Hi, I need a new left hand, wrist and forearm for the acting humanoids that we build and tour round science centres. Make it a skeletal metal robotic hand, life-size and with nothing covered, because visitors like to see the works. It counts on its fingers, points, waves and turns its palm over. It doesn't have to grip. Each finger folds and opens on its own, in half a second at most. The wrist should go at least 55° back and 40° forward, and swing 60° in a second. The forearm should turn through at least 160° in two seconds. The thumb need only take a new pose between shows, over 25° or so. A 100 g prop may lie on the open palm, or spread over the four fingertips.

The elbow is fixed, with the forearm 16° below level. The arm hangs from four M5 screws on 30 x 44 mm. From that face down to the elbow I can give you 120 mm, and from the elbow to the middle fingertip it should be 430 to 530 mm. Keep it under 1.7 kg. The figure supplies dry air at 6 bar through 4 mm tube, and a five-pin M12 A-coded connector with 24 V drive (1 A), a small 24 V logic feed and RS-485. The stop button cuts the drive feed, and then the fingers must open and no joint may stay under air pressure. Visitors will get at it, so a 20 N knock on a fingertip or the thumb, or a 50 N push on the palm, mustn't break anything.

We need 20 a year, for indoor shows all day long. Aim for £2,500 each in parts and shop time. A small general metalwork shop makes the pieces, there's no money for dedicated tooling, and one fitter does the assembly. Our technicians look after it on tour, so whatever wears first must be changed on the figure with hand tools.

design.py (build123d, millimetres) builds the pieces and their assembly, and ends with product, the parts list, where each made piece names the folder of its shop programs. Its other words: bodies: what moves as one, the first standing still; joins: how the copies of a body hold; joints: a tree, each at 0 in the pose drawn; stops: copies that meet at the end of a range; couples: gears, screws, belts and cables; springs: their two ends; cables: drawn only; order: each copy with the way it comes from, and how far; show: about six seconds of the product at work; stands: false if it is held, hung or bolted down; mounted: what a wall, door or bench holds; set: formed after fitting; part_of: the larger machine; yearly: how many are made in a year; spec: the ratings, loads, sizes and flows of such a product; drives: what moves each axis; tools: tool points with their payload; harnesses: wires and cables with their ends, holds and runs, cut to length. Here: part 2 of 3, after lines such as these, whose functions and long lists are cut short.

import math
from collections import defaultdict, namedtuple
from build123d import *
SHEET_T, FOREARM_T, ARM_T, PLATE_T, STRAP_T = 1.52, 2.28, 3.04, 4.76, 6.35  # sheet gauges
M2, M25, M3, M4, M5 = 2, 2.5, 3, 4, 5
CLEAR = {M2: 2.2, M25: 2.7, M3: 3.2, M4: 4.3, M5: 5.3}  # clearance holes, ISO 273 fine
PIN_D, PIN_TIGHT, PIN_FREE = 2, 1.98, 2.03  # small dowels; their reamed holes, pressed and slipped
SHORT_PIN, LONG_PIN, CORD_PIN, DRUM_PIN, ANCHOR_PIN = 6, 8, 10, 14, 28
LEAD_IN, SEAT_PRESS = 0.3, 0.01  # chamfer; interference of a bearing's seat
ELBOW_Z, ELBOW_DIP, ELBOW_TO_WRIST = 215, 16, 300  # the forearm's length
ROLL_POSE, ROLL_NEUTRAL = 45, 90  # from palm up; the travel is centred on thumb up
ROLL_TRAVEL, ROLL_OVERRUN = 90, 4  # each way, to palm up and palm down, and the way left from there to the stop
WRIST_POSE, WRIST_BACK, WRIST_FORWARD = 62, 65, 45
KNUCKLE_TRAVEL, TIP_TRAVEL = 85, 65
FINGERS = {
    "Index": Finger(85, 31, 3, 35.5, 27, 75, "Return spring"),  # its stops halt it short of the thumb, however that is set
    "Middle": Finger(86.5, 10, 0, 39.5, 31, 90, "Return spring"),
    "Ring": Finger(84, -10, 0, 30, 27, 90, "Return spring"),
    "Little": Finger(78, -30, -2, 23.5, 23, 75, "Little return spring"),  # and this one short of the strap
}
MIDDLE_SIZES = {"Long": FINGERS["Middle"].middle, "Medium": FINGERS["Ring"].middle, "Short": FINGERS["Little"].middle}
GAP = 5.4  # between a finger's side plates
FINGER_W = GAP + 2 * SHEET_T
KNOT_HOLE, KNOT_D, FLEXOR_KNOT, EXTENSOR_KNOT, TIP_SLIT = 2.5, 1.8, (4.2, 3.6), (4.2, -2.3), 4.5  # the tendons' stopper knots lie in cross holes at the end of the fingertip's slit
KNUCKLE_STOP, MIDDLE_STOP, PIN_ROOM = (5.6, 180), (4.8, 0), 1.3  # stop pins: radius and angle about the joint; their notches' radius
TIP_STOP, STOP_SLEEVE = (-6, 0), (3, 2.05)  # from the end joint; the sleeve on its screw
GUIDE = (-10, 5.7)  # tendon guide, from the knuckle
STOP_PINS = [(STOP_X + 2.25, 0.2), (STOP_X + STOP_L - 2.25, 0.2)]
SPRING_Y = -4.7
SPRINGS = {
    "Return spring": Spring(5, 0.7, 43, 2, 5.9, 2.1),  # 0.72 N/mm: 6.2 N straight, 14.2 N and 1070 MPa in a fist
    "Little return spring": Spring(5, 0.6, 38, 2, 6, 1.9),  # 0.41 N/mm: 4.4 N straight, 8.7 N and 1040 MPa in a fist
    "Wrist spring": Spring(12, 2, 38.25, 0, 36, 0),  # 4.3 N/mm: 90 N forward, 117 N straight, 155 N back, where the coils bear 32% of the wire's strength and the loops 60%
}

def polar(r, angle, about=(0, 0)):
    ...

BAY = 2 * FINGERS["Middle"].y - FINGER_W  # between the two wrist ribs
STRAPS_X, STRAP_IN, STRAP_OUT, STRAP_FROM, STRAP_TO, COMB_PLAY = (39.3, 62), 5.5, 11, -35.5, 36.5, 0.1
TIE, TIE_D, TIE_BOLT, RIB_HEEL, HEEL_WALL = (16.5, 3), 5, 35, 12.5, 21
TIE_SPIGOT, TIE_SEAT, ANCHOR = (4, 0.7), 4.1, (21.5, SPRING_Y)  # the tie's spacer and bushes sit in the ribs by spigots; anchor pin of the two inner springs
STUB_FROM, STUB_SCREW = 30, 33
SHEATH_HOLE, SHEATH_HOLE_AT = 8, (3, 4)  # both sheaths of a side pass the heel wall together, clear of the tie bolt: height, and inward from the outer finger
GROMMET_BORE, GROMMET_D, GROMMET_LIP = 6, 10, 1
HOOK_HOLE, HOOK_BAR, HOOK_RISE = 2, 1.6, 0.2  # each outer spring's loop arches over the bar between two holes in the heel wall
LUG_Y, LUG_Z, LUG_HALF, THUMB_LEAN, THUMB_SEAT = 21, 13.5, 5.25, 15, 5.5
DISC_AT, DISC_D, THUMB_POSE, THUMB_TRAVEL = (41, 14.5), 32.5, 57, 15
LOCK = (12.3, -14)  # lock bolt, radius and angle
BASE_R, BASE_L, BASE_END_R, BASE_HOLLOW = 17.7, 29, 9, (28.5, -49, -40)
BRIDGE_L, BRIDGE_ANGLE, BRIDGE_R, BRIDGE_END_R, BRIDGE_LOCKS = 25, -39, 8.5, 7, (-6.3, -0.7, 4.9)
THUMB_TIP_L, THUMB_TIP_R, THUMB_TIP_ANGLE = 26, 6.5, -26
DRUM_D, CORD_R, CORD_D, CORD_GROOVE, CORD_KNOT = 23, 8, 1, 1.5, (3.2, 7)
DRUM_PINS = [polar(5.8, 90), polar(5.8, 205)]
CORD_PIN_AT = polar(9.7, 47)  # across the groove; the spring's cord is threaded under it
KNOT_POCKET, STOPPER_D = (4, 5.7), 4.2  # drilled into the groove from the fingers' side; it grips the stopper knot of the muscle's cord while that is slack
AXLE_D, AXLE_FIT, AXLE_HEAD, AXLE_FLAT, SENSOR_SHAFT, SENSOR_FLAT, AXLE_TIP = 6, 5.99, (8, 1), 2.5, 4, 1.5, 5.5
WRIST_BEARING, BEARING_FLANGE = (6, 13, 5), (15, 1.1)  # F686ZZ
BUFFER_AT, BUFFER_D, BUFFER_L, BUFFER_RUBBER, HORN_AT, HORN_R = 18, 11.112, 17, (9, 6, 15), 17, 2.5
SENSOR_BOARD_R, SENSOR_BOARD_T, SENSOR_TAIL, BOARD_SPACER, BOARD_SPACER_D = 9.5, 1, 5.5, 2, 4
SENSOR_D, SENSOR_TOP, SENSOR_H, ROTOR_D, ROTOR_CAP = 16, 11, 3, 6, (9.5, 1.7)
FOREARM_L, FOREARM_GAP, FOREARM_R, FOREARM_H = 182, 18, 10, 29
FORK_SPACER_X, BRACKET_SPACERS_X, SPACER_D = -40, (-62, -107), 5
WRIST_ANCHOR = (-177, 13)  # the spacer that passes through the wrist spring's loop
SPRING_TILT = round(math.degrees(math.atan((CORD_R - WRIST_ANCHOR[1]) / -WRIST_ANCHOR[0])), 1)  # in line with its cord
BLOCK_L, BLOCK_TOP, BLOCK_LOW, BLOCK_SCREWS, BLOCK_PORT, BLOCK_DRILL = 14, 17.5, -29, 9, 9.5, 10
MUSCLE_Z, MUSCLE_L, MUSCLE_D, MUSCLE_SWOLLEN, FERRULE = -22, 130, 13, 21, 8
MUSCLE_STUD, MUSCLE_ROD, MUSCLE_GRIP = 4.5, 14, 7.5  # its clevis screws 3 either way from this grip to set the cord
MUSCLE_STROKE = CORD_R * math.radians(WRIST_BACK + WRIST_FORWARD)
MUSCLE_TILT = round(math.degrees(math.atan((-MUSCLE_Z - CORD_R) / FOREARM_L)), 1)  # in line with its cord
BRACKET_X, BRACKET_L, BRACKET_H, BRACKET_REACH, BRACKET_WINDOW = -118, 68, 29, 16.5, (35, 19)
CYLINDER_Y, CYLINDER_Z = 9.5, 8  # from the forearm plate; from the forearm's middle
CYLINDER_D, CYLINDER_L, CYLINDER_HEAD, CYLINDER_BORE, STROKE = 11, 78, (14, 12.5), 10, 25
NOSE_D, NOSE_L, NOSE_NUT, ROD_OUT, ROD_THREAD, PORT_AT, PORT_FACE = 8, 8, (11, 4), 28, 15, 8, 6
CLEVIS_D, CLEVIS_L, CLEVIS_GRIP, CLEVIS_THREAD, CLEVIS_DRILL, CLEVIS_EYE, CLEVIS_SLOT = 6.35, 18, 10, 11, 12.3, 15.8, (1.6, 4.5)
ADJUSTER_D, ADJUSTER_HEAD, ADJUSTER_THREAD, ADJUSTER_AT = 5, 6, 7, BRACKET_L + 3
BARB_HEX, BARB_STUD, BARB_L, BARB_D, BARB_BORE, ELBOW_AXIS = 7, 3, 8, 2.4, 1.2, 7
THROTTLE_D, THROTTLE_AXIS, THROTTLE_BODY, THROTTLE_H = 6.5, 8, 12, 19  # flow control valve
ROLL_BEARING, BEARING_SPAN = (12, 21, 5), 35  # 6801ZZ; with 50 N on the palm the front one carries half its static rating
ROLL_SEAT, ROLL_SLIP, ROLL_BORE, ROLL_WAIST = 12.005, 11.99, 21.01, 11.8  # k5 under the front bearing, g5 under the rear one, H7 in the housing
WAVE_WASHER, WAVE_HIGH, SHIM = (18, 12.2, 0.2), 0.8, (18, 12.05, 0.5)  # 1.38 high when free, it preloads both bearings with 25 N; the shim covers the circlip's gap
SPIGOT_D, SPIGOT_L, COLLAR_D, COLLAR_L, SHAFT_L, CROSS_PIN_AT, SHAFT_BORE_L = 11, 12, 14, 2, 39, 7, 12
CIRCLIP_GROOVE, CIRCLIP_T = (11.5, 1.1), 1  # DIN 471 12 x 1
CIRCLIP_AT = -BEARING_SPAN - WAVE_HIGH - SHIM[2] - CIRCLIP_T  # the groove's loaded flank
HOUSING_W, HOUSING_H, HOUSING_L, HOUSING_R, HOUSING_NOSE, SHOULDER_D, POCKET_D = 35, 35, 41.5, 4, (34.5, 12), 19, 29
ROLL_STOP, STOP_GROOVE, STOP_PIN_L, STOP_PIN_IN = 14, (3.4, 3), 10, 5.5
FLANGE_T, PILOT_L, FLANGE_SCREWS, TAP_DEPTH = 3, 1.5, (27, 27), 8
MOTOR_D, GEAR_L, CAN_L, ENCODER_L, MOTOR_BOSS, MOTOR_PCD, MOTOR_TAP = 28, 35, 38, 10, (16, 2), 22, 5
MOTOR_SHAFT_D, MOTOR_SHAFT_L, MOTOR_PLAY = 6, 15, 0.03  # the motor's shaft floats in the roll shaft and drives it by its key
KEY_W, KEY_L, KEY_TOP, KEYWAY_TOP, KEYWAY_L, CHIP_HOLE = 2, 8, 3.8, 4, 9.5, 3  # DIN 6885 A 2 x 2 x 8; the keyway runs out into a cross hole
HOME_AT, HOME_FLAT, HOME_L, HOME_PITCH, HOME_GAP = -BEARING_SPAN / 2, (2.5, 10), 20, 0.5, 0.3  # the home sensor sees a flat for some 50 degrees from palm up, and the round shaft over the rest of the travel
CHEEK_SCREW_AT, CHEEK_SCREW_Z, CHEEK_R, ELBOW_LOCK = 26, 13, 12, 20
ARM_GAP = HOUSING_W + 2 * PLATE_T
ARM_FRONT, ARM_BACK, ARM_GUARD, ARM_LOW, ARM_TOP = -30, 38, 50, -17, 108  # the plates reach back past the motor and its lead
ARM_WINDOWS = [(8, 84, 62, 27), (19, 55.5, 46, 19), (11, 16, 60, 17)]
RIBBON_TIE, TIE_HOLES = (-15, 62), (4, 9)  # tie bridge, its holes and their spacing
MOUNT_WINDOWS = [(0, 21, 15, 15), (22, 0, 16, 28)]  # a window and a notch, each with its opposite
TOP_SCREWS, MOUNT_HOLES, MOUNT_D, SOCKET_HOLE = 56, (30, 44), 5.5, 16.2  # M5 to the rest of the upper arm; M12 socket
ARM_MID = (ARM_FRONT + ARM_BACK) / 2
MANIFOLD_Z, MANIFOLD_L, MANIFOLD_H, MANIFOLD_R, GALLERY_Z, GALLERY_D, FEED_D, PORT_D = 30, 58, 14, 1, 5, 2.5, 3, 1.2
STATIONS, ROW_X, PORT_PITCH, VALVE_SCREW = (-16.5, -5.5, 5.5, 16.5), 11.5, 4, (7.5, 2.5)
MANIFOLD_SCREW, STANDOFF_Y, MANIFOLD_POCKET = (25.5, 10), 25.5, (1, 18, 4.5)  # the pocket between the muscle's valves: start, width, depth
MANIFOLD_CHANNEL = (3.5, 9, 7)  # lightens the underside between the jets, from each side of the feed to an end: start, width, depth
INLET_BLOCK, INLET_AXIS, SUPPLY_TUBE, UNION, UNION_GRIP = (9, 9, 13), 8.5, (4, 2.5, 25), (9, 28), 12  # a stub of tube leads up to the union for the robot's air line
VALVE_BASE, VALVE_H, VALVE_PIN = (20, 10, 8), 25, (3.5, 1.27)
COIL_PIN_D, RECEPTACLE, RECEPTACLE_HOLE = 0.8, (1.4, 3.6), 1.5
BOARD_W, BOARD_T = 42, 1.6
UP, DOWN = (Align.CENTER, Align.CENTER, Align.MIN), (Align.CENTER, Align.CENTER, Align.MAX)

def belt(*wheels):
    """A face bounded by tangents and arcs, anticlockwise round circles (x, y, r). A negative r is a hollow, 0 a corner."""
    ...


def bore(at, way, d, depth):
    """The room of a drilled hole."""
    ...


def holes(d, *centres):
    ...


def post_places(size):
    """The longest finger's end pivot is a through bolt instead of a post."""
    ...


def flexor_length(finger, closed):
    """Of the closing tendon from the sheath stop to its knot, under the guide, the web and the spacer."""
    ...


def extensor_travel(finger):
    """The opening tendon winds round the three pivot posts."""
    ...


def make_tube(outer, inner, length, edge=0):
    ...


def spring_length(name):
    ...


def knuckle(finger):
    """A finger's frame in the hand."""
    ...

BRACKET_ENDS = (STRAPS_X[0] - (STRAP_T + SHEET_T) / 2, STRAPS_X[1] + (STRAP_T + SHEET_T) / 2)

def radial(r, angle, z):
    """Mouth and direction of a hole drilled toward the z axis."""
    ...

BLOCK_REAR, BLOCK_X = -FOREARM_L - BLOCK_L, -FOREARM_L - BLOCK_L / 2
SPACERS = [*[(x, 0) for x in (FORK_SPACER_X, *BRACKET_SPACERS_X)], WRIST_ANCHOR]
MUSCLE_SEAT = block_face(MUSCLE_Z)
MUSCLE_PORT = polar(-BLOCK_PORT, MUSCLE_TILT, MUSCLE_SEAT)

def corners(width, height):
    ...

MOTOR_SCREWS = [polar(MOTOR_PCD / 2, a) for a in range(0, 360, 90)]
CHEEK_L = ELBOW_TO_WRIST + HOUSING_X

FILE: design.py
# ================================================================ upper arm
ARM_SCREWS = [(s * MANIFOLD_SCREW[0], MANIFOLD_Z + MANIFOLD_SCREW[1]) for s in (-1, 1)] + [(ARM_MID + s * TOP_SCREWS / 2, ARM_TOP - STRAP_T / 2) for s in (-1, 1)]


def make_arm_plate():
    r, top = 16, 1
    with BuildPart() as plate:
        with BuildSketch():
            add(belt((ARM_FRONT + r, ARM_LOW + r, r), (ARM_GUARD - r, ARM_LOW + 1.5 * r, r), (ARM_GUARD - r, ARM_TOP - 1.5 * r, r),
                     (ARM_BACK - top, ARM_TOP - top, top), (ARM_FRONT + top, ARM_TOP - top, top)))
            Circle(CLEAR[M5] / 2, mode=Mode.SUBTRACT)
            add(holes(CLEAR[M4], polar(-ELBOW_LOCK, ELBOW_DIP)), mode=Mode.SUBTRACT)
            add(holes(CLEAR[M3], *ARM_SCREWS), mode=Mode.SUBTRACT)
            with Locations((0, MANIFOLD_Z + GALLERY_Z)):  # the manifold's fittings stand through it
                SlotCenterToCenter(2 * STATIONS[-1], 10, mode=Mode.SUBTRACT)
            add(holes(TIE_HOLES[0], *[(RIBBON_TIE[0] + s * TIE_HOLES[1] / 2, RIBBON_TIE[1]) for s in (-1, 1)]), mode=Mode.SUBTRACT)
            for x, y, width, height in ARM_WINDOWS:
                with Locations((x, y)):
                    RectangleRounded(width, height, 6, mode=Mode.SUBTRACT)
        extrude(amount=ARM_T)
    return plate.part


def make_mounting_plate():
    with BuildPart() as plate:
        with BuildSketch():
            RectangleRounded(ARM_GAP, ARM_BACK - ARM_FRONT, 1)
            Circle(SOCKET_HOLE / 2, mode=Mode.SUBTRACT)
            add(holes(MOUNT_D, *corners(*MOUNT_HOLES)), mode=Mode.SUBTRACT)
            for x, y, width, height in MOUNT_WINDOWS:
                with Locations((x, y), (-x, -y)):
                    RectangleRounded(width, height, 3, mode=Mode.SUBTRACT)
        extrude(amount=-STRAP_T)
        for x, y in corners(ARM_GAP, TOP_SCREWS):
            add(bore((x, y, -STRAP_T / 2), (-x, 0, 0), M3, TAP_DEPTH), mode=Mode.SUBTRACT)
    return plate.part


# Valves: side of the manifold and station. The left row works the fingers; on the right are the muscle's fill and vent valves.
VALVES = [("Finger valve", -1, y) for y in STATIONS] + [("Fill valve", 1, STATIONS[0]), ("Vent valve", 1, STATIONS[-1])]
EXHAUST_X, SUPPLY_X, WORK_X = ROW_X - PORT_PITCH, ROW_X, ROW_X + PORT_PITCH
VALVE_PORTS = {"Finger valve": (EXHAUST_X, SUPPLY_X, WORK_X), "Fill valve": (SUPPLY_X, WORK_X), "Vent valve": (EXHAUST_X, WORK_X)}
PLUGS = [(-SUPPLY_X, 1), (-SUPPLY_X, -1), (SUPPLY_X, -1)]  # galleries: x, end face


def manifold_holes():
    """Mouth, direction, drill, depth, thread and its depth."""
    side, end, down = ARM_GAP / 2, MANIFOLD_L / 2, (0, 0, -1)
    found = [((x, s * end, GALLERY_Z), (0, -s, 0), GALLERY_D, end + 0.5, M3, 4) for x, s in PLUGS]
    found.append(((side, 0, GALLERY_Z), (-1, 0, 0), M5 - 0.8, 6.5, M5, 5.2))  # inlet
    found.append(((side, 0, GALLERY_Z), (-1, 0, 0), FEED_D, side + SUPPLY_X + 0.4, 0, 0))
    for kind, s, y in VALVES:
        found += [((s * x, y, MANIFOLD_H), down, PORT_D, MANIFOLD_H - GALLERY_Z, 0, 0) for x in VALVE_PORTS[kind]]
        size, core, tapped = (M5, M5 - 0.8, 4.5) if kind == "Vent valve" else (M3, GALLERY_D, 4)
        found.append(((s * side, y, GALLERY_Z), (-s, 0, 0), core, side - WORK_X + 0.4, size, tapped))  # outlet
        if EXHAUST_X in VALVE_PORTS[kind]:  # each exhaust blows off downward through a jet of its own
            found.append(((s * EXHAUST_X, y, 0), (0, 0, 1), GALLERY_D, GALLERY_Z + 1, M3, 4))
        found += [((s * ROW_X + k * VALVE_SCREW[0], y + k * VALVE_SCREW[1], MANIFOLD_H), down, M2 - 0.4, 5.6, M2, 4.8) for k in (-1, 1)]
    found += [((0, s * STANDOFF_Y, MANIFOLD_H), down, M3 - 0.5, TAP_DEPTH + 2, M3, TAP_DEPTH + 1) for s in (-1, 1)]  # through, into the channels
    found += [((x, y, MANIFOLD_SCREW[1]), (-x / side, 0, 0), M3 - 0.5, 7, M3, 6) for x, y in corners(ARM_GAP, 2 * MANIFOLD_SCREW[0])]
    return found


def make_manifold():
    with BuildPart() as manifold:
        with BuildSketch():
            RectangleRounded(ARM_GAP, MANIFOLD_L, MANIFOLD_R)
        extrude(amount=MANIFOLD_H)
        with BuildSketch(Plane.XY.offset(MANIFOLD_H)):
            with Locations((MANIFOLD_POCKET[0] + ARM_GAP / 2, 0)):
                SlotOverall(ARM_GAP, MANIFOLD_POCKET[1])
        extrude(amount=-MANIFOLD_POCKET[2], mode=Mode.SUBTRACT)
        with BuildSketch():
            with Locations(*[(0, s * (MANIFOLD_CHANNEL[0] + MANIFOLD_L / 2)) for s in (-1, 1)]):
                SlotOverall(MANIFOLD_L, MANIFOLD_CHANNEL[1], rotation=90)
        extrude(amount=MANIFOLD_CHANNEL[2], mode=Mode.SUBTRACT)
        for at, way, drill, depth, thread, tapped in manifold_holes():
            add(bore(at, way, drill, depth), mode=Mode.SUBTRACT)
            if thread:
                add(bore(at, way, thread, tapped), mode=Mode.SUBTRACT)
    return manifold.part


def valve_pins(side, y):
    return [(side * (ROW_X + VALVE_PIN[0]), y + k * VALVE_PIN[1]) for k in (1, -1)]


def make_valve_board():
    with BuildPart() as board:
        with BuildSketch():
            with Locations((0, ARM_MID)):
                RectangleRounded(BOARD_W, ARM_BACK - ARM_FRONT, 2)
            add(holes(CLEAR[M3], (0, STANDOFF_Y), (0, -STANDOFF_Y)), mode=Mode.SUBTRACT)
            add(holes(RECEPTACLE_HOLE, *[pin for _, side, y in VALVES for pin in valve_pins(side, y)]), mode=Mode.SUBTRACT)
        extrude(amount=BOARD_T)
    return board.part


# ================================================================ bought parts
BUTTON = {M25: (4.7, 1.4, 1.5), M3: (5.7, 1.65, 2), M4: (7.6, 2.2, 2.5), M5: (9.5, 2.75, 3)}  # ISO 7380: head, height, key
CAP = {M2: (3.8, 2, 1.5), M25: (4.5, 2.5, 2), M3: (5.5, 3, 2.5)}  # ISO 4762
PAN_M2, THIN_NUT_M4, WASHER_M3 = (4, 1.6), 2, (7, 3.2, 0.5)  # ISO 7045; ISO 4035; ISO 7089


def make_screw(heads, d, length):
    head, high, key = heads[d]
    with BuildPart() as screw:
        with BuildSketch(Plane.XZ):
            with BuildLine():
                rim = 0.15 * high if heads is BUTTON else 0.9 * high
                crown = 0.7 * key if heads is BUTTON else head / 2 - 0.1 * high
                Polyline((crown, high), (0, high), (0, -length), (0.38 * d, -length), (d / 2, 0.12 * d - length), (d / 2, 0), (head / 2, 0), (head / 2, rim))
                RadiusArc((crown, high), (head / 2, rim), 0.6 * head)
            make_face()
        revolve(axis=Axis.Z)
        with BuildSketch(Plane.XY.offset(high)):
            RegularPolygon(key / 2, 6, major_radius=False)
        extrude(amount=-0.6 * high, mode=Mode.SUBTRACT)
    return screw.part


def make_pan_screw(length):
    head, high = PAN_M2
    with BuildPart() as screw:
        Cylinder(head / 2, high, align=UP)
        fillet(screw.edges().group_by(Axis.Z)[-1], 0.9)
        Cylinder(M2 / 2, length, align=DOWN)
        chamfer(screw.edges().group_by(Axis.Z)[0], 0.24)
        with Locations(Pos(0, 0, high), Pos(0, 0, high) * Rot(0, 0, 90)):
            Box(2, 0.5, 0.9, align=DOWN, mode=Mode.SUBTRACT)
    return screw.part


def make_set_screw(length, orifice=0):
    with BuildPart() as screw:
        Cylinder(M3 / 2, length, align=DOWN)
        chamfer(screw.edges().group_by(Axis.Z)[0], 0.36)
        with BuildSketch():
            RegularPolygon(0.75, 6, major_radius=False)
        extrude(amount=-1.2, mode=Mode.SUBTRACT)
        if orifice:
            Cylinder(orifice / 2, length, align=DOWN, mode=Mode.SUBTRACT)
    return screw.part


def make_nut(d, flats, high):
    with BuildPart() as nut:
        Cylinder(0.58 * flats, high, align=UP)
        chamfer(nut.edges().filter_by(GeomType.CIRCLE), 0.06 * flats)
        with BuildSketch():
            RegularPolygon(flats / 2, 6, major_radius=False)
            Circle(d / 2, mode=Mode.SUBTRACT)
        extrude(amount=high, mode=Mode.INTERSECT)
    return nut.part


def make_pin(d, length):
    return make_tube(d, 0, length, d / 10)


def make_knot(d, length):
    with BuildPart() as knot:
        Cylinder(d / 2, length)
        fillet(knot.edges().filter_by(GeomType.CIRCLE), 0.4 * d)
    return knot.part


def make_inner_ring(bearing):
    d, outer, width = bearing
    return make_tube(d + 0.32 * (outer - d), d, width)


def make_outer_ring(bearing, flange=None):
    d, outer, width = bearing
    with BuildPart() as ring:
        Cylinder(outer / 2, width, align=UP)
        chamfer(ring.edges().filter_by(GeomType.CIRCLE), 0.2)
        if flange:
            Cylinder(flange[0] / 2, flange[1], align=UP)
        Cylinder((d + 0.32 * (outer - d)) / 2 + 0.05, width, align=UP, mode=Mode.SUBTRACT)
        with Locations((0, 0, 0), (0, 0, width)):  # the shields lie back
            Cylinder(outer / 2 - 1, 0.6, mode=Mode.SUBTRACT)
    return ring.part


def make_circlip():
    r = CIRCLIP_GROOVE[0] / 2
    with BuildPart() as ring:
        with BuildSketch():
            with Locations((0, 0.35)):
                Circle(r + 1.45)
            lugs = [polar(r + 1.6, -90 + a) for a in (-27, 27)]
            add(holes(3.4, *lugs))
            add(holes(1.7, *lugs), mode=Mode.SUBTRACT)
            Circle(r, mode=Mode.SUBTRACT)
            Rectangle(3.3, 2 * r, align=(Align.CENTER, Align.MAX), mode=Mode.SUBTRACT)
        extrude(amount=CIRCLIP_T)
    return ring.part


def make_wave_washer():
    """Three waves, at its working height."""
    outer, inner, sheet = WAVE_WASHER
    wave = (WAVE_HIGH - sheet) / 2
    rims = [Edge.make_spline([(*polar(d / 2, a), wave + wave * math.cos(math.radians(3 * a))) for a in range(0, 360, 10)], periodic=True) for d in (inner, outer)]
    with BuildPart() as washer:
        extrude(Face.make_surface_from_curves(*rims), amount=sheet, dir=(0, 0, 1))
    return washer.part


def make_grommet():
    with BuildPart() as grommet:
        with Locations(*[(0, 0, s * (SHEET_T + GROMMET_LIP) / 2) for s in (-1, 1)]):
            Cylinder(GROMMET_D / 2, GROMMET_LIP)
        Cylinder(SHEATH_HOLE / 2, SHEET_T)
        Cylinder(GROMMET_BORE / 2, SHEET_T + 2 * GROMMET_LIP, mode=Mode.SUBTRACT)
        ends = grommet.edges().group_by(Axis.Z)
        fillet(ends[0] + ends[-1], 0.7 * GROMMET_LIP)
    return grommet.part


def make_cylinder_body():
    """The shoulder lies on z = 0; air at the port by the nose pulls the rod in, a spring inside pushes it out."""
    head_d, head_l = CYLINDER_HEAD
    with BuildPart() as body:
        Cylinder(CYLINDER_D / 2, CYLINDER_L, align=DOWN)
        Cylinder(head_d / 2, head_l, align=DOWN)
        Cylinder(NOSE_D / 2, NOSE_L, align=UP)
        ends = body.edges().group_by(Axis.Z)
        chamfer(ends[0] + ends[-1], 0.45)
        Box(2 * PORT_FACE, 2 * head_d, 3 * CYLINDER_L, mode=Mode.INTERSECT)
        add(bore((0, 0, -head_l), (0, 0, -1), CYLINDER_BORE, STROKE + 4), mode=Mode.SUBTRACT)
        Cylinder(M4 / 2 + 0.05, 2 * head_l, mode=Mode.SUBTRACT)
        add(bore(*radial(PORT_FACE, 0, -PORT_AT), M5, BARB_STUD + 0.5), mode=Mode.SUBTRACT)
        add(bore(*radial(PORT_FACE, 0, -PORT_AT), PORT_D, PORT_FACE), mode=Mode.SUBTRACT)
    return body.part


ROD_END = ROD_OUT + STROKE


def make_cylinder_rod():
    with BuildPart() as rod:
        with Locations((0, 0, -CYLINDER_HEAD[1])):
            Cylinder(M4 / 2, ROD_END + CYLINDER_HEAD[1], align=UP)
            Cylinder(CYLINDER_BORE / 2 - 0.05, 4, align=DOWN)
        chamfer(rod.edges().group_by(Axis.Z)[-1], LEAD_IN)
    return rod.part


def make_muscle_foot():
    """The fixed end of an air muscle, with the hollow stud that feeds it."""
    with BuildPart() as foot:
        with BuildSketch():
            RegularPolygon(6, 6, major_radius=False)
        extrude(amount=3)
        Cylinder(M5 / 2, MUSCLE_STUD, align=DOWN)
        with Locations((0, 0, 3)):
            Cylinder(MUSCLE_D / 2 + 0.2, FERRULE - 3, align=UP)
            Cylinder(MUSCLE_D / 2 - 0.4, MUSCLE_L - MUSCLE_STROKE - FERRULE - 3, align=UP)
        Cylinder(GALLERY_D / 2, 2 * FERRULE, mode=Mode.SUBTRACT)
    return foot.part


def make_muscle_sleeve():
    length, neck, belly = MUSCLE_L - MUSCLE_STROKE - FERRULE, MUSCLE_D / 2, MUSCLE_SWOLLEN / 2
    with BuildPart() as sleeve:
        with BuildSketch(Plane.XZ) as braid:
            Polygon((0, -length), (neck, -length), (belly, FERRULE - length), (belly, -2 * FERRULE), (neck, -FERRULE), (0, -FERRULE), align=None)
            fillet(braid.vertices().group_by(Axis.X)[-1], MUSCLE_SWOLLEN)
        revolve(axis=Axis.Z)
        Cylinder(neck + 0.2, FERRULE, align=DOWN)
        chamfer(sleeve.edges().group_by(Axis.Z)[-1], 0.6)
        Cylinder(M4 / 2, MUSCLE_ROD, align=UP)
        chamfer(sleeve.edges().group_by(Axis.Z)[-1], LEAD_IN)
        add(bore((0, 0, -FERRULE), (0, 0, -1), MUSCLE_D - 0.7, MUSCLE_L), mode=Mode.SUBTRACT)
    return sleeve.part


def nipple():
    """For 3 x 2 tube."""
    with BuildPart() as stem:
        Cylinder(BARB_D / 2 - 0.2, BARB_L, align=UP)
        with Locations((0, 0, BARB_L)):
            Cone(BARB_D / 2 + 0.1, BARB_D / 2 - 0.1, 2, align=DOWN)
    return stem.part


OUTLETS = {"Straight barb": Pos(), "Elbow barb": Pos(0, 0, ELBOW_AXIS) * Rot(0, 90, 0), "Flow control": Pos(0, 0, THROTTLE_AXIS) * Rot(0, 90, 0)}


def make_barb(kind):
    high = ELBOW_AXIS + 2.5 if kind == "Elbow barb" else 2.5
    with BuildPart() as barb:
        with BuildSketch():
            RegularPolygon(BARB_HEX / 2, 6, major_radius=False, rotation=30)
        extrude(amount=high)
        Cylinder(M5 / 2, BARB_STUD, align=DOWN)
        add(OUTLETS[kind] * nipple())
        with Locations(OUTLETS[kind]):
            Cylinder(BARB_BORE / 2, BARB_L, align=UP, mode=Mode.SUBTRACT)
        add(bore((0, 0, -BARB_STUD), (0, 0, 1), GALLERY_D, BARB_STUD + high - 1.5), mode=Mode.SUBTRACT)
    return barb.part


def make_flow_control():
    """Its needle meters the air that goes out to the tube; a check valve lets it come back freely."""
    with BuildPart() as valve:
        Cylinder(THROTTLE_D / 2, THROTTLE_BODY, align=UP)
        add(bore((0, 0, -BARB_STUD), (0, 0, 1), M3, BARB_STUD + THROTTLE_H))
        with BuildSketch(Plane.XY.offset(THROTTLE_BODY)):
            RegularPolygon(2.75, 6, major_radius=False)
        extrude(amount=3)
        add(bore((0, 0, THROTTLE_H), (0, 0, -1), 5, 2.5))
        chamfer(valve.edges().group_by(Axis.Z)[-1], LEAD_IN)
        add(OUTLETS["Flow control"] * nipple())
        with Locations(OUTLETS["Flow control"]):
            Cylinder(BARB_BORE / 2, BARB_L, align=UP, mode=Mode.SUBTRACT)
        add(bore((0, 0, -BARB_STUD), (0, 0, 1), 1.5, BARB_STUD + THROTTLE_AXIS + 1), mode=Mode.SUBTRACT)
    return valve.part


def make_home_sensor():
    """Its sensing face lies on z = 0."""
    return make_tube(M5, 0, HOME_L, LEAD_IN)


def make_air_inlet():
    """Banjo block, M5, with a barb for 4 x 2.5 tube; a hex key tightens it from outside the arm plate."""
    reach = INLET_BLOCK[0] / 2 + BARB_L
    with BuildPart() as banjo:
        Box(*INLET_BLOCK, align=UP)
        fillet(banjo.edges().filter_by(Axis.Z), 1)
        Cylinder(M5 / 2, 4, align=DOWN)
        add(bore((0, 0, INLET_AXIS), (1, 0, 0), SUPPLY_TUBE[1], reach))
        add(bore((0, 0, -4), (0, 0, 1), GALLERY_D, INLET_AXIS + 5.2), mode=Mode.SUBTRACT)
        add(bore((0, 0, INLET_AXIS), (1, 0, 0), 1.6, reach), mode=Mode.SUBTRACT)
        with BuildSketch(Plane.XY.offset(INLET_BLOCK[2])):
            RegularPolygon(1.5, 6, major_radius=False)
        extrude(amount=-2.5, mode=Mode.SUBTRACT)
    return banjo.part


def make_supply_union():
    """A release collar stands at each end."""
    d, length = UNION
    with BuildPart() as union:
        Cylinder(d / 2, length - 4)
        fillet(union.edges().filter_by(GeomType.CIRCLE), 0.5)
        Cylinder(d / 2 - 1, length)
        Cylinder(SUPPLY_TUBE[1] / 2, length, mode=Mode.SUBTRACT)
        add([bore((0, 0, s * length / 2), (0, 0, -s), SUPPLY_TUBE[0], UNION_GRIP) for s in (-1, 1)], mode=Mode.SUBTRACT)
    return union.part


def make_pin_receptacle():
    """Spring socket for a valve's coil pin, soldered into the board."""
    return make_tube(RECEPTACLE[0], COIL_PIN_D, RECEPTACLE[1])


def make_standoff():
    with BuildPart() as standoff:
        with BuildSketch():
            RegularPolygon(2.75, 6, major_radius=False)
        extrude(amount=VALVE_H)
        Cylinder(M3 / 2, 6, align=DOWN)
        add(bore((0, 0, VALVE_H), (0, 0, -1), M3, 7), mode=Mode.SUBTRACT)
    return standoff.part


def make_valve(kind):
    """10 mm manifold valve; its coil's pins plug into the board above."""
    with BuildPart() as valve:
        Box(*VALVE_BASE, align=UP)
        Box(VALVE_BASE[1], VALVE_BASE[1], VALVE_H, align=UP)
        with Locations(*[(VALVE_PIN[0], k * VALVE_PIN[1], VALVE_H) for k in (-1, 1)]):
            Cylinder(COIL_PIN_D / 2, BOARD_T + 1.5, align=UP)
        extrude(holes(CLEAR[M2], VALVE_SCREW, (-VALVE_SCREW[0], -VALVE_SCREW[1])), amount=VALVE_BASE[2], mode=Mode.SUBTRACT)
        extrude(holes(PORT_D, *[(x - ROW_X, 0) for x in VALVE_PORTS[kind]]), amount=3, mode=Mode.SUBTRACT)
    return valve.part


MOTOR_L = GEAR_L + CAN_L + ENCODER_L
MOTOR_SOCKET = (0, 5, -MOTOR_L - 4.5)


def make_gearmotor():
    with BuildPart() as motor:
        Cylinder(MOTOR_D / 2, GEAR_L, align=DOWN)
        chamfer(motor.edges().filter_by(GeomType.CIRCLE), 0.4)
        with Locations((0, 0, -GEAR_L)):
            Cylinder(MOTOR_D / 2 - 0.15, CAN_L, align=DOWN)
            Cylinder(MOTOR_D / 2 - 1.5, CAN_L + ENCODER_L, align=DOWN)
        Cylinder(MOTOR_BOSS[0] / 2, MOTOR_BOSS[1], align=UP)
        with Locations(MOTOR_SOCKET):  # JST GH, six ways, latching
            Box(12, 6, 4.5, align=UP)
            Box(10.8, 4.8, 4.5, align=UP, mode=Mode.SUBTRACT)
        extrude(holes(M3, *MOTOR_SCREWS), amount=-MOTOR_TAP, mode=Mode.SUBTRACT)
        Cylinder(MOTOR_SHAFT_D / 2 + 0.05, 2 * MOTOR_TAP, mode=Mode.SUBTRACT)
    return motor.part


def make_gearmotor_shaft():
    with BuildPart() as shaft:
        add(bore((0, 0, -MOTOR_TAP), (0, 0, 1), MOTOR_SHAFT_D, MOTOR_SHAFT_L + MOTOR_TAP))
        chamfer(shaft.edges().group_by(Axis.Z)[-1], 0.4)
        with BuildSketch(Plane.YZ):
            with Locations((0, MOTOR_SHAFT_L - 0.8 - KEY_L / 2)):
                SlotOverall(KEY_L, KEY_W, rotation=90)
        extrude(amount=KEY_TOP)
    return shaft.part


def make_angle_sensor():
    with BuildPart() as case:
        Cylinder(SENSOR_D / 2, 1.5, align=UP)
        with Locations((0, 0, 1.5)):
            Cone(SENSOR_D / 2 - 1, SENSOR_TOP / 2, SENSOR_H - 1.5, align=UP)
        Cylinder(ROTOR_D / 2 + 0.05, SENSOR_H - 0.5, align=UP, mode=Mode.SUBTRACT)
        Cylinder(ROTOR_D / 2 - 0.45, SENSOR_H, align=UP, mode=Mode.SUBTRACT)
    return case.part


def make_sensor_rotor():
    with BuildPart() as rotor:
        Cylinder(ROTOR_D / 2, SENSOR_H - 0.6, align=UP)
        Cylinder(ROTOR_D / 2 - 0.5, SENSOR_H, align=UP)
        add(bore((0, 0, SENSOR_H), (0, 0, 1), *ROTOR_CAP))
        chamfer(rotor.edges().group_by(Axis.Z)[-1], 0.6)
        with BuildSketch():
            Circle(SENSOR_SHAFT / 2)
            with Locations((0, SENSOR_FLAT + 0.02)):
                Rectangle(ROTOR_D, ROTOR_D, align=(Align.CENTER, Align.MIN), mode=Mode.SUBTRACT)
        extrude(amount=SENSOR_H + ROTOR_CAP[1], mode=Mode.SUBTRACT)
    return rotor.part


SOCKET_PINS, SOCKET_TAIL, SOCKET_CUP = [polar(2.5, a) for a in range(45, 360, 90)] + [(0, 0)], 15, 4


def make_socket():
    """M12 A-coded panel plug, five pins, M16 x 1.5 in the panel."""
    with BuildPart() as socket:
        Cylinder(10, 4, align=UP)
        chamfer(socket.edges().group_by(Axis.Z)[-1], 0.4)
        Cylinder(8, SOCKET_TAIL, align=DOWN)
        extrude(holes(1.4, *SOCKET_PINS), amount=-SOCKET_TAIL - SOCKET_CUP)
        with BuildSketch(Plane.XY.offset(4)):
            Circle(6)
            Circle(4.2, mode=Mode.SUBTRACT)
        extrude(amount=10)
        extrude(holes(1, *SOCKET_PINS), amount=10.5)
    return socket.part


# ================================================================ frames
ARM = Pos(0, 0, ELBOW_Z)
ELBOW = ARM * Rot(0, 0, -90) * Rot(0, ELBOW_DIP, 0)
FOREARM = ELBOW * Pos(ELBOW_TO_WRIST, 0, 0) * Rot(ROLL_POSE, 0, 0)
HAND = FOREARM * Rot(0, WRIST_POSE, 0)
SADDLE = HAND * Pos(0, LUG_Y, LUG_Z) * Rot(-THUMB_LEAN, 0, 0)
THUMB = SADDLE * Pos(*DISC_AT, THUMB_SEAT + SHEET_T) * Rot(0, 0, THUMB_POSE)
ON_EDGE, ALONG_X, OVER = Rot(90, 0, 0), Plane.YZ.location, Rot(180, 0, 0)  # z to -y; z to x; z to -z
HOUSING = ELBOW * Pos(CHEEK_L, 0, 0) * ALONG_X
MOTOR = HOUSING * Pos(0, 0, -HOUSING_L - FLANGE_T)
HOME = HOUSING * Pos(0, 0, HOME_AT) * Rot(-90, 0, 0)
MANIFOLD = ARM * Pos(0, 0, MANIFOLD_Z)
TOP = ARM * Pos(0, ARM_MID, ARM_TOP)


def at(frame, *point):
    return [round(v, 4) for v in (frame * Pos(*point)).position]


def way(frame, *vector):
    return [round(v, 6) for v in ((frame * Pos(*vector)).position - frame.position).normalized()]


# ================================================================ where each copy goes, in the order of assembly
# Screws and nuts take medium threadlocker; plugs, jets, barbs and the muscle's stud take thread sealant;
# slipped dowels take retaining compound, and pivots grease.
places, bodies = defaultdict(list), defaultdict(list, {"upper arm": []})
joins, joints, couples, stops, springs, cables, drives, order = ([] for _ in range(8))


def fit(steps, piece, place, body, come=(0, 0, 1), travel=40, pressed=(), same_step=False):
    """Place a copy and note its step; it comes from the side `come` of its own frame."""
    places[piece].append(place)
    copy = f"{piece}-{len(places[piece])}"
    bodies[body].append(copy)
    joins.extend([copy, other, "press"] for other in pressed)
    if same_step:
        steps[-1]["put"].append(copy)
    else:
        steps.append({"put": [copy], "from": way(place, *come), "travel": travel} if steps else {"put": [copy]})
    return copy


def fit_all(steps, piece, spots, body, **how):
    return [fit(steps, piece, place, body, same_step=k > 0, **how) for k, place in enumerate(spots)]


def fit_group(steps, name, inner, come, travel=80):
    first = not steps
    steps += [{"group": name, "steps": inner}, {"put": ["@" + name]} if first else {"put": ["@" + name], "from": come, "travel": travel}]


def hinge(name, on, moves, frame, **more):
    joints.append({"name": name, "type": "hinge", "on": on, "moves": moves, "at": at(frame, 0, 0, 0), "axis": way(frame, 0, 0, 1), **more})


def pulled_slide(name, on, frame, drive, ratio, span, **more):
    """A rod, muscle end or knot that a cord draws along -z of its frame as the joint `drive` turns."""
    joints.append({"name": name, "type": "slide", "on": on, "moves": name, "at": at(frame, 0, 0, 0), "axis": way(frame, 0, 0, -1), "range": span, **more})
    couples.append({"follows": name, "drive": drive, "ratio": ratio, "cable": True})  # the mean of a ratio that changes along the travel


def node(body, frame, point, heading=(1, 0, 0)):
    return [body, at(frame, *point), way(frame, *heading)]


def tie_knot(steps, piece, place, body, pressed=()):
    knot = fit(steps, piece, place, body, pressed=pressed)
    steps[-1] = {"put": [knot], "in_place": "tied"}


def hook_spring(steps, piece, seat, body, end, come):
    """An extension spring along z of `seat`, where its rear loop bears; the front loop goes with the body `end`. Gives the outside of that loop."""
    place, length = seat * Pos(0, 0, -SPRINGS[piece].wire) * Rot(0, 0, 90), spring_length(piece)
    spring = fit(steps, piece, place, body, come)
    springs.append({"copy": spring, "from": [body, at(place, 0, 0, 0)], "to": [end, at(place, 0, 0, length)]})
    return place * Pos(0, 0, length)


SPRING_FINISH = {"Return spring": "blackened steel", "Little return spring": "blackened steel", "Wrist spring": "#7d7468 steel"}
WRIST = HAND * ON_EDGE
ROLL_RANGE = [ROLL_NEUTRAL - ROLL_POSE + s * ROLL_TRAVEL for s in (-1, 1)]
WRIST_RANGE = [WRIST_POSE - WRIST_BACK, WRIST_POSE + WRIST_FORWARD]
hinge("roll", "upper arm", "forearm", HOUSING, range=ROLL_RANGE)
hinge("wrist", "forearm", "palm", WRIST, range=WRIST_RANGE)
RIBS = {"Index": ("outer", "stub"), "Middle": ("dipped", "wrist"), "Ring": ("wrist", "dipped"), "Little": ("stub", "outer")}  # under the heads; with the posts


def finger_frames(name):
    f, root = FINGERS[name], HAND * knuckle(name)
    return root, root * Pos(f.first, 0), root * Pos(f.first + f.middle, 0)


def finger_bodies(name):
    return [f"{name.lower()} {part}" for part in ("first link", "middle link", "tip")]

def build_finger(name):
    """One finger between its two ribs, stacked from the little finger's side."""
    f, n, steps = FINGERS[name], name.lower(), []
    size = next(s for s, length in MIDDLE_SIZES.items() if length == f.middle)
    (root, mid, end), (first, middle, tip) = finger_frames(name), finger_bodies(name)

    def across(frame, point, length):
        return frame * Pos(*point, -length / 2)

    def head(frame, point=(0, 0)):
        return frame * Pos(*point, -FINGER_W / 2) * OVER

    def stake(steps, piece, frame, points, plate, body):
        joins.extend([post, plate, "stake"] for post in fit_all(steps, piece, [across(frame, p, GAP) for p in points], body, come=(0, 0, -1)))

    links, pivots = [], post_places(size)
    plate = fit(links, f"{size} tapped plate", mid * Pos(0, 0, GAP / 2), middle)
    stake(links, "Pivot post", mid, pivots, plate, middle)
    middle_pin = fit(links, "Cross pin", across(mid, polar(*MIDDLE_STOP), LONG_PIN), middle, (0, 0, -1), pressed=[plate])
    link = fit(links, f"{name} first link", root, first, (0, 0, -1))
    if size == "Long":
        bushed = []
        fingertip = fit(bushed, "Fingertip", end, tip)
        fit(bushed, "Bush", across(end, (0, 0), GAP), middle)
        fit_group(links, f"{n} bushed tip", bushed, way(root, 0, 0, -1), 40)
    else:
        fingertip = fit(links, "Fingertip", end, tip, (0, 0, -1))
    sleeve = fit(links, "Stop sleeve", across(end, TIP_STOP, GAP), middle, (0, 0, -1))
    fit(links, f"{size} middle plate", mid * Pos(0, 0, -FINGER_W / 2), middle, (0, 0, -1))
    fit_all(links, "Button screw M2.5x5", [head(mid, p) for p in pivots], middle)
    if size == "Long":
        fit(links, "Button screw M2.5x12", head(end), middle)
        fit(links, "Nut M2.5", end * Pos(0, 0, FINGER_W / 2), middle)
    fit(links, "Pan screw M2x10", head(end, TIP_STOP), middle)

    guides = [GUIDE] + [(STUB_SCREW - f.x, 0)] * ("stub" in RIBS[name])
    rib = fit(steps, f"{name} {RIBS[name][1]} rib", root, "palm")
    stake(steps, "Knuckle post", root, [(0, 0)], rib, "palm")
    stake(steps, "Pivot post", root, guides, rib, "palm")
    palm_pin = fit(steps, "Cross pin", across(root, polar(*KNUCKLE_STOP), LONG_PIN), "palm", (0, 0, -1), pressed=[rib])
    fit_group(steps, f"{n} links", links, way(root, 0, 0, -1), 40)
    pinned = []
    stop = fit(pinned, "Sheath stop", root, "palm")
    fit_all(pinned, "Cross pin", [across(root, p, LONG_PIN) for p in STOP_PINS], "palm", pressed=[stop])
    fit_group(steps, f"{n} sheath stop", pinned, way(root, 0, 0, -1), 40)
    if "wrist" in RIBS[name]:
        fit(steps, "Tie bush", root * Pos(TIE[0] - f.x, TIE[1]), "palm", (0, 0, -1))
    fit(steps, f"{name} {RIBS[name][0]} rib", root, "palm", (0, 0, -1))
    fit_all(steps, "Button screw M2.5x5", [head(root, p) for p in [(0, 0), *guides]], "palm")

    for joint, on, moves, frame, travel, pair in ((n, "palm", first, root, KNUCKLE_TRAVEL, [link, palm_pin]),
                                                  (f"{n} middle joint", first, middle, mid, f.middle_travel, [middle_pin, link]),
                                                  (f"{n} end joint", middle, tip, end, TIP_TRAVEL, [fingertip, sleeve])):
        hinge(joint, on, moves, frame, range=[0, travel])
        stops.extend({"joint": joint, "at": angle, "between": pair} for angle in (0, travel))
        if joint != n:
            couples.append({"follows": joint, "drive": n, "ratio": travel / KNUCKLE_TRAVEL, "cable": True})
    return steps


def build_thumb():
    steps, top = [], PLATE_T + SHEET_T
    bridge = THUMB * Pos(BASE_L, 0) * Rot(0, 0, BRIDGE_ANGLE)
    bracket = fit(steps, "Thumb bracket", SADDLE, "palm")
    fit(steps, "Button screw M3x14", THUMB * Pos(0, 0, -SHEET_T) * OVER, "palm")
    base = fit(steps, "Thumb base", THUMB, "thumb")
    fit(steps, "Thumb disc", THUMB * Pos(0, 0, PLATE_T), "thumb")
    fit(steps, "Nut M3", THUMB * Pos(0, 0, top), "palm")
    lock = fit(steps, "Button screw M2.5x12", THUMB * Pos(*polar(*LOCK), -SHEET_T) * OVER, "thumb")
    fit(steps, "Nut M2.5", THUMB * Pos(*polar(*LOCK), top), "thumb")
    fit(steps, "Thumb back bridge", bridge * Pos(0, 0, -SHEET_T), "thumb", (0, 0, -1))
    fit(steps, "Thumb tip", bridge * Pos(BRIDGE_L, 0) * Rot(0, 0, THUMB_TIP_ANGLE), "thumb")
    fit(steps, "Thumb front bridge", bridge * Pos(0, 0, PLATE_T), "thumb")
    bolts = (BRIDGE_LOCKS[0], 0, *[BRIDGE_L + x for x in BRIDGE_LOCKS[1:]])
    for x in bolts[1:]:
        fit(steps, "Pan screw M2x12", bridge * Pos(x, 0, -SHEET_T) * OVER, "thumb")
        fit(steps, "Nut M2", bridge * Pos(x, 0, top) * Rot(0, 0, 30), "thumb")
    fit(steps, "Pan screw M2x12", bridge * Pos(bolts[0], 0, -SHEET_T) * OVER, "thumb")
    hinge("thumb", "palm", "thumb", THUMB, range=[-THUMB_TRAVEL, THUMB_TRAVEL], holds_by=[base, bracket])
    stops.extend({"joint": "thumb", "at": angle, "between": [lock, bracket]} for angle in (-THUMB_TRAVEL, THUMB_TRAVEL))
    return steps


knots = {}  # where each spring's cord is tied to it


def build_hand():
    steps, fingers = [], {name: build_finger(name) for name in FINGERS}
    thumbward, outward = way(HAND, 0, 1, 0), way(HAND, 0, -1, 0)
    tie, foot = WRIST * Pos(*TIE), BAY / 2 + FINGER_W + SHEET_T
    drum = fit(steps, "Wrist drum", WRIST, "palm")
    fit_all(steps, "Drum pin", [WRIST * Pos(*p, -DRUM_PIN / 2) for p in DRUM_PINS], "palm", pressed=[drum])
    joins.append([fit(steps, "Cord pin", WRIST * Pos(*CORD_PIN_AT, -CORD_PIN / 2), "palm"), drum, "glue"])
    fit_group(steps, "ring finger", fingers["Ring"], outward)
    fit(steps, "Palm block", WRIST, "palm", (0, 0, -1))
    fit(steps, "Tie spacer", tie, "palm", (0, 0, -1))
    fit_group(steps, "middle finger", fingers["Middle"], thumbward)
    fit(steps, "Spring anchor", WRIST * Pos(*ANCHOR, -ANCHOR_PIN / 2), "palm", pressed=["Middle dipped rib-1", "Ring dipped rib-1"])
    fit_group(steps, "little finger", fingers["Little"], outward)
    fit_group(steps, "index finger", fingers["Index"], thumbward)
    fit(steps, "Tie bolt", tie * Pos(0, 0, foot), "palm", travel=60)
    fit(steps, "Nut M2.5", tie * OVER * Pos(0, 0, foot) * Rot(0, 0, 30), "palm")
    for name, inward in (("Index", 1), ("Little", -1)):
        hole = HAND * knuckle(name) * Pos(HEEL_WALL + SHEET_T / 2 - FINGERS[name].x, SHEATH_HOLE_AT[0], inward * SHEATH_HOLE_AT[1]) * ALONG_X
        joins.append([fit(steps, "Sheath grommet", hole, "palm", (0, 0, -1)), f"{name} outer rib-1", "snap"])
    for name, f in FINGERS.items():
        n, bears = name.lower(), ANCHOR[0] - PIN_D / 2 if "wrist" in RIBS[name] else HEEL_WALL - HOOK_RISE
        loop = hook_spring(steps, f.spring, HAND * knuckle(name) * Pos(bears - f.x, SPRING_Y) * Rot(0, 90, 0), "palm", f"{n} spring end", (-1, 0, 0))
        knots[n] = loop * Pos(0, 0, KNOT_D / 2)
        tie_knot(steps, "Tendon knot", knots[n], f"{n} spring end")
        pulled_slide(f"{n} spring end", "palm", knots[n] * OVER, n, extensor_travel(name) / KNUCKLE_TRAVEL, [0, extensor_travel(name)], slack=True)
        for point in (FLEXOR_KNOT, EXTENSOR_KNOT):
            tie_knot(steps, "Tendon knot", finger_frames(name)[2] * Pos(point[0] - (KNOT_HOLE - KNOT_D) / 2, point[1]), f"{n} tip")
    for row, x in zip(("Heel", "Knuckle"), STRAPS_X):
        fit(steps, f"{row} back strap", HAND * Pos(x, 0) * ALONG_X * OVER, "palm", (0, 1, 0))
        fit(steps, f"{row} front strap", HAND * Pos(x, 0) * ALONG_X, "palm", (0, 1, 0))
        fit(steps, "Button screw M3x25", HAND * Pos(x, 0, STRAP_OUT), "palm")
        fit(steps, "Nut M3", HAND * Pos(x, 0, -STRAP_OUT) * OVER, "palm")
    fit_group(steps, "thumb", build_thumb(), way(SADDLE, 0, 0, 1))
    fit(steps, "Thumb spacer", SADDLE * Pos(STRAPS_X[0] + STRAP_T / 2, 0) * ALONG_X, "palm", (-1, 0, 0), travel=20)
    fit(steps, "Thumb bolt", SADDLE * Pos(BRACKET_ENDS[0] - SHEET_T / 2, 0) * ALONG_X * OVER, "palm", travel=60)
    face = SADDLE * Pos(BRACKET_ENDS[1] + SHEET_T / 2, 0) * ALONG_X
    fit(steps, "Washer M3", face, "palm")
    fit(steps, "Thin nut M3", face * Pos(0, 0, WASHER_M3[2]), "palm")
    return steps


SIDES = {1: FOREARM * ON_EDGE * OVER, -1: FOREARM * ON_EDGE}  # z out of the forearm, on the thumb's side and the little finger's
PROFILE, PLATE_FACE = SIDES[-1], FOREARM_GAP / 2 + FOREARM_T  # y to the palm side
BLOCK = PROFILE * Pos(BLOCK_REAR, 0)
CYLINDERS = {"Index": (1, 1, 205), "Middle": (1, -1, 5), "Ring": (-1, -1, 160), "Little": (-1, 1, 15)}  # side, front or back, turn of the port
SWIVELS = {"Middle": -60, "Ring": 180}  # the two at the back have elbows, swivelled so far
nipples = {}  # where each tube is pushed on: z points out of the barb


def cylinder_frame(name):
    side, row, _ = CYLINDERS[name]
    return SIDES[side] * Pos(BRACKET_X, -side * row * CYLINDER_Z, PLATE_FACE + CYLINDER_Y) * ALONG_X


def fit_barb(steps, piece, key, place, body):
    nipples[key] = fit(steps, piece, place, body, travel=20), place * OUTLETS[piece] * Pos(0, 0, BARB_L)


def build_clevis(place, body):
    steps = []
    clevis = fit(steps, "Tendon clevis", place, body)
    joins.append([fit(steps, "Link pin", place * Pos(0, SHORT_PIN / 2, CLEVIS_EYE) * ON_EDGE, body), clevis, "glue"])
    return steps


def build_cylinders(side):
    """Two finger cylinders on their bracket."""
    steps = []
    fit(steps, "Cylinder bracket", SIDES[side] * Pos(0, 0, PLATE_FACE), "forearm")
    for name, (_, _, turn) in ((k, v) for k, v in CYLINDERS.items() if v[0] == side):
        n, frame, mouth = name.lower(), cylinder_frame(name), ROD_END - CLEVIS_GRIP
        ahead, outward = Vector(way(frame, 0, 0, 1)), Vector(way(frame, 0, 1, 0))
        case = fit(steps, "Cylinder body", frame * Rot(0, 0, turn), "forearm", (0, 0, -1), travel=60)
        rod = fit(steps, "Cylinder rod", frame, f"{n} rod", same_step=True)
        for piece, z, body in (("Nose nut", SHEET_T, "forearm"), ("Thin nut M4", mouth - THIN_NUT_M4, f"{n} rod")):
            nut = fit(steps, piece, frame * Pos(0, 0, z), body)
            steps[-1] = {"put": [nut], "path": [list(ahead * (ROD_END - z + 0.3)), list(outward * 30)]}
        fit_group(steps, f"{n} clevis", build_clevis(frame * Pos(0, 0, mouth), f"{n} rod"), list(outward), 30)
        steps[-1]["aside"] = {copy: list(ahead * -(CLEVIS_GRIP + 1)) for copy in (rod, nut)}  # the rod is pushed in for it
        fit(steps, "Thin nut M3", frame * Pos(0, 0, BRACKET_L), "forearm")
        fit(steps, "Tendon adjuster", frame * Pos(0, 0, ADJUSTER_AT), "forearm")
        port = frame * Rot(0, 0, turn) * Pos(PORT_FACE, 0, -PORT_AT) * ALONG_X * Rot(0, 0, SWIVELS.get(name, 0))
        fit_barb(steps, "Elbow barb" if name in SWIVELS else "Straight barb", n, port, "forearm")
        pull = flexor_length(name, closed=0) - flexor_length(name, closed=1)
        pulled_slide(f"{n} rod", "forearm", frame, n, pull / KNUCKLE_TRAVEL, [0, STROKE])
        # The cylinder's spring, its seals and the sheath leave 23 N of its 40, on an arm of 4.4 to 6.5 mm at the knuckle; the return spring takes 0.02 to 0.047 N m.
        # The flow control is set to close the finger in 0.45 s.
        drives.append({"joint": n, "by": [case, rod], "rated": 0.08, "peak": 0.08, "speed": 200, "brake": False})
    return steps


def build_roll_unit():
    """The front bearing is pressed up to the collar by its inner ring; the rear one slips on by hand. Both outer rings slide into the housing."""
    steps, hub, shaft_frame = [], [], HOUSING * Rot(0, 0, ROLL_POSE)
    housing = fit(steps, "Roll housing", HOUSING, "upper arm")
    shaft = fit(hub, "Roll shaft", shaft_frame, "forearm")

    def bearing(steps, z, pressed=()):
        joins.append([fit(steps, "Roll bearing outer", HOUSING * Pos(0, 0, z), "upper arm", (0, 0, -1)), housing, "glue"])  # retaining compound
        fit(steps, "Roll bearing inner", HOUSING * Pos(0, 0, z), "forearm", pressed=pressed, same_step=True)

    block = fit(hub, "Forearm block", BLOCK, "forearm", (1, 0, 0))
    fit(hub, "Shaft pin", BLOCK * Pos(CROSS_PIN_AT, 0, -8), "forearm", pressed=[block, shaft])
    fit(hub, "Roll stop pin", BLOCK * Pos(STOP_PIN_IN, ROLL_STOP) * ALONG_X * OVER, "forearm", pressed=[block])
    bearing(hub, -ROLL_BEARING[2], pressed=[shaft])
    fit_group(steps, "roll hub", hub, way(HOUSING, 0, 0, 1))
    bearing(steps, -BEARING_SPAN)
    fit(steps, "Wave washer", HOUSING * Pos(0, 0, -BEARING_SPAN - WAVE_HIGH), "forearm", (0, 0, -1))
    fit(steps, "Shim ring", HOUSING * Pos(0, 0, CIRCLIP_AT + CIRCLIP_T), "forearm", (0, 0, -1))
    joins.append([fit(steps, "Circlip", HOUSING * Pos(0, 0, CIRCLIP_AT), "forearm", (0, 0, -1)), shaft, "snap"])
    fit(steps, "Home sensor", HOME * Pos(0, 0, ROLL_WAIST / 2 + HOME_GAP), "upper arm")
    fit(steps, "Sensor nut", HOME * Pos(0, 0, HOUSING_H / 2), "upper arm")
    drive = []
    motor = fit(drive, "Gearmotor", MOTOR, "upper arm")
    output = fit(drive, "Gearmotor shaft", MOTOR * Rot(0, 0, ROLL_POSE), "forearm", same_step=True)
    fit(drive, "Motor flange", HOUSING * Pos(0, 0, -HOUSING_L), "upper arm")
    fit_all(drive, "Button screw M3x8", [MOTOR * Pos(*p, FLANGE_T + PILOT_L) for p in MOTOR_SCREWS], "upper arm")
    fit_group(steps, "roll drive", drive, way(HOUSING, 0, 0, -1))
    fit_all(steps, "Button screw M3x8", [MOTOR * Pos(*p) * OVER for p in corners(*FLANGE_SCREWS)], "upper arm", travel=100)
    drives.append({"joint": "roll", "by": [motor, output], "rated": 1.2, "peak": 2, "speed": 150, "brake": False})
    for turn in (Pos(), OVER):
        cheek = ELBOW * ON_EDGE * turn * Pos(0, 0, HOUSING_W / 2)
        fit(steps, "Elbow cheek", cheek, "upper arm")
        fit_all(steps, "Button screw M4x12", [cheek * Pos(CHEEK_L - CHEEK_SCREW_AT, y, PLATE_T) for y in (-CHEEK_SCREW_Z, CHEEK_SCREW_Z)], "upper arm")
    return steps


def build_valve_block():
    steps = []
    fit(steps, "Manifold", MANIFOLD, "upper arm")
    for x, s in PLUGS:
        fit(steps, "Gallery plug", MANIFOLD * Pos(x, s * MANIFOLD_L / 2, GALLERY_Z) * Rot(-90 * s, 0, 0), "upper arm")
    posts = [MANIFOLD * Pos(0, s * STANDOFF_Y, MANIFOLD_H) for s in (-1, 1)]
    fit_all(steps, "Standoff", posts, "upper arm")
    for kind, s, y in VALVES:
        seat = MANIFOLD * Pos(s * ROW_X, y, MANIFOLD_H) * Rot(0, 0, 90 - 90 * s)
        if EXHAUST_X in VALVE_PORTS[kind]:
            fit(steps, "Finger jet" if kind == "Finger valve" else "Muscle jet", MANIFOLD * Pos(s * EXHAUST_X, y) * OVER, "upper arm")
        fit(steps, kind, seat, "upper arm")
        fit_all(steps, "Valve screw", [seat * Pos(k * VALVE_SCREW[0], k * VALVE_SCREW[1], VALVE_BASE[2]) for k in (-1, 1)], "upper arm")
    inner, level = [], MANIFOLD * Pos(0, 0, MANIFOLD_H + VALVE_H)
    board = fit(inner, "Valve board", level, "upper arm")
    receptacles = fit_all(inner, "Pin receptacle", [level * Pos(*pin) for _, s, y in VALVES for pin in valve_pins(s, y)], "upper arm")
    joins.extend([receptacle, board, "solder"] for receptacle in receptacles)
    fit_group(steps, "node", inner, [0, 0, 1], 40)
    fit_all(steps, "Button screw M3x6", [post * Pos(0, 0, VALVE_H + BOARD_T) for post in posts], "upper arm")
    return steps


def arm_face(side, y, z, out=ARM_T):
    """A place on the left (-1) or right (1) side of the upper arm: z points out, x down."""
    return ARM * Plane(origin=(side * (ARM_GAP / 2 + out), y, z), x_dir=(0, 0, -1), z_dir=(side, 0, 0)).location


def build_arm():
    order.extend(build_roll_unit())
    for side in (-1, 1):
        fit(order, "Arm plate", ARM * Pos(side * (ARM_GAP + ARM_T) / 2 - ARM_T / 2, 0) * ALONG_X, "upper arm", (0, 0, side))
        fit(order, "Elbow bolt", arm_face(side, 0, 0), "upper arm")
        fit(order, "Button screw M4x8", arm_face(side, *polar(-ELBOW_LOCK, ELBOW_DIP)), "upper arm")
    fit_group(order, "valve block", build_valve_block(), [0, 0, 1], 100)
    lid = []
    fit(lid, "Mounting plate", TOP, "upper arm")
    fit(lid, "Socket", TOP, "upper arm")
    fit(lid, "Socket nut", TOP * Pos(0, 0, -STRAP_T) * OVER, "upper arm")
    fit_group(order, "mount", lid, [0, 0, 1])
    for side in (-1, 1):
        fit_all(order, "Button screw M3x8", [arm_face(side, *p) for p in ARM_SCREWS], "upper arm")
    gallery = MANIFOLD_Z + GALLERY_Z
    for key, (kind, side, y) in zip(("middle", "index", "little", "ring", "fill", "vent"), VALVES):
        fit_barb(order, "Elbow barb" if kind == "Vent valve" else "Flow control", key + " valve", arm_face(side, y, gallery, 0), "upper arm")
    seat = arm_face(1, 0, gallery, 0) * Rot(0, 0, 180)
    upward = seat * Pos(INLET_BLOCK[0] / 2, 0, INLET_AXIS) * ALONG_X
    stub = fit(order, "Supply tube", upward, "upper arm", pressed=[fit(order, "Air inlet", seat, "upper arm")])
    fit(order, "Supply union", upward * Pos(0, 0, SUPPLY_TUBE[2] - UNION_GRIP + UNION[1] / 2), "upper arm", pressed=[stub])


SENSOR = SIDES[1] * Pos(0, 0, PLATE_FACE + BOARD_SPACER)
MUSCLE_FOOT = BLOCK * Location(MUSCLE_SEAT, MUSCLE_TILT) * ALONG_X
MUSCLE_END = MUSCLE_FOOT * Pos(0, 0, MUSCLE_L - CORD_R * math.radians(WRIST_RANGE[1]))
MUSCLE_CLEVIS = MUSCLE_END * Pos(0, 0, MUSCLE_ROD - MUSCLE_GRIP)
MUSCLE_BARBS = {"fill": (1, 145), "vent": (-1, 160)}  # side of the forearm, swivel
CORD_RATIO = math.radians(CORD_R)
STOPPER_AT = (DRUM_D / 2 - KNOT_POCKET[1] + STOPPER_D / 2, 0)  # pushed down to the pocket's floor


def build_wrist_stop():
    steps, middle = [], PROFILE * Pos(-BUFFER_AT, 0)
    pillar = fit(steps, "Buffer pillar", middle, "forearm")
    rubber = fit(steps, "Wrist buffer", middle * Pos(0, 0, -BUFFER_RUBBER[2] / 2), "forearm", pressed=[pillar])
    shell = fit(steps, "Buffer shell", middle * Pos(0, 0, -BUFFER_L / 2), "forearm", pressed=[rubber])
    stops.extend({"joint": "wrist", "at": angle, "between": ["Middle wrist rib-1", shell]} for angle in WRIST_RANGE)
    return steps


def screw_frame(steps, side):
    """The screws that clamp a forearm plate, metal to metal, to the stop's pillar, the fork's spacer and the spring's anchor."""
    face = SIDES[side] * Pos(0, 0, PLATE_FACE)
    fit(steps, "Button screw M3x8", face * Pos(-BUFFER_AT, 0), "forearm")
    fit_all(steps, "Button screw M2.5x10", [face * Pos(FORK_SPACER_X, 0), face * Pos(WRIST_ANCHOR[0], -side * WRIST_ANCHOR[1])], "forearm")


def build_forearm():
    foot = fit(order, "Muscle foot", MUSCLE_FOOT, "forearm")
    sleeve = fit(order, "Muscle sleeve", MUSCLE_END, "muscle", same_step=True)
    fit(order, "Thin nut M4", MUSCLE_CLEVIS * Pos(0, 0, -THIN_NUT_M4), "muscle")
    fit_group(order, "muscle clevis", build_clevis(MUSCLE_CLEVIS, "muscle"), way(MUSCLE_END, 0, 0, 1), 30)
    for name, (side, swivel) in MUSCLE_BARBS.items():
        fit_barb(order, "Elbow barb", name, SIDES[side] * Pos(BLOCK_REAR + MUSCLE_PORT[0], -side * MUSCLE_PORT[1], FOREARM_GAP / 2) * Rot(0, 0, swivel), "forearm")
    pulled_slide("muscle", "forearm", MUSCLE_END, "wrist", -CORD_RATIO, sorted(-CORD_RATIO * a for a in WRIST_RANGE))
    # The muscle pulls 430 N at its longest and 245 N at its shortest: less the spring, it bends the wrist back with 2.7 to 0.72 N m.
    # The spring brings it forward with 1.24 N m from fully back, 0.93 straight and 0.72 at the end; hand and payload ask 0.45 in the show.
    drives.append({"joint": "wrist", "by": [foot, sleeve], "rated": 0.7, "peak": 2, "speed": 120, "brake": False})
    for side in (-1, 1):
        steps, frame = [], SIDES[side]
        plate = fit(steps, "Forearm plate", PROFILE * Pos(0, 0, -side * (FOREARM_GAP + FOREARM_T) / 2 - FOREARM_T / 2), "forearm")
        seat = frame * Pos(0, 0, FOREARM_GAP / 2 - BEARING_FLANGE[1])
        fit(steps, "Wrist bearing outer", seat, "forearm", (0, 0, -1), pressed=[plate])
        fit(steps, "Wrist bearing inner", seat, "palm", same_step=True)
        if side < 0:
            fit_all(steps, "Forearm spacer", [frame * Pos(*p, -FOREARM_GAP / 2) for p in SPACERS], "forearm", come=(0, 0, -1))
            fit_group(steps, "wrist stop", build_wrist_stop(), way(frame, 0, 0, -1), 30)
            screw_frame(steps, side)
            seat = PROFILE * Location(WRIST_ANCHOR, SPRING_TILT) * Pos(-SPACER_D / 2, 0) * Rot(0, 90, 0)
            loop = hook_spring(steps, "Wrist spring", seat, "forearm", "wrist spring end", (0, -1, 0))  # over the spacer's free end, before the second plate
            knots["wrist"] = loop * Pos(0, 0, CORD_KNOT[1] / 2)
        fit_group(order, f"forearm side {side:+}", steps, way(frame, 0, 0, 1))
        fit_all(order, "Button screw M4x10", [frame * Pos(BLOCK_X, y, PLATE_FACE) for y in (-BLOCK_SCREWS, BLOCK_SCREWS)], "forearm")
        if side > 0:
            screw_frame(order, side)
    for side, frame in SIDES.items():
        fit_group(order, f"cylinders {side:+}", build_cylinders(side), way(frame, 0, 0, 1))
        fit_all(order, "Button screw M2.5x10", [frame * Pos(x, 0, PLATE_FACE + SHEET_T) for x in BRACKET_SPACERS_X], "forearm")
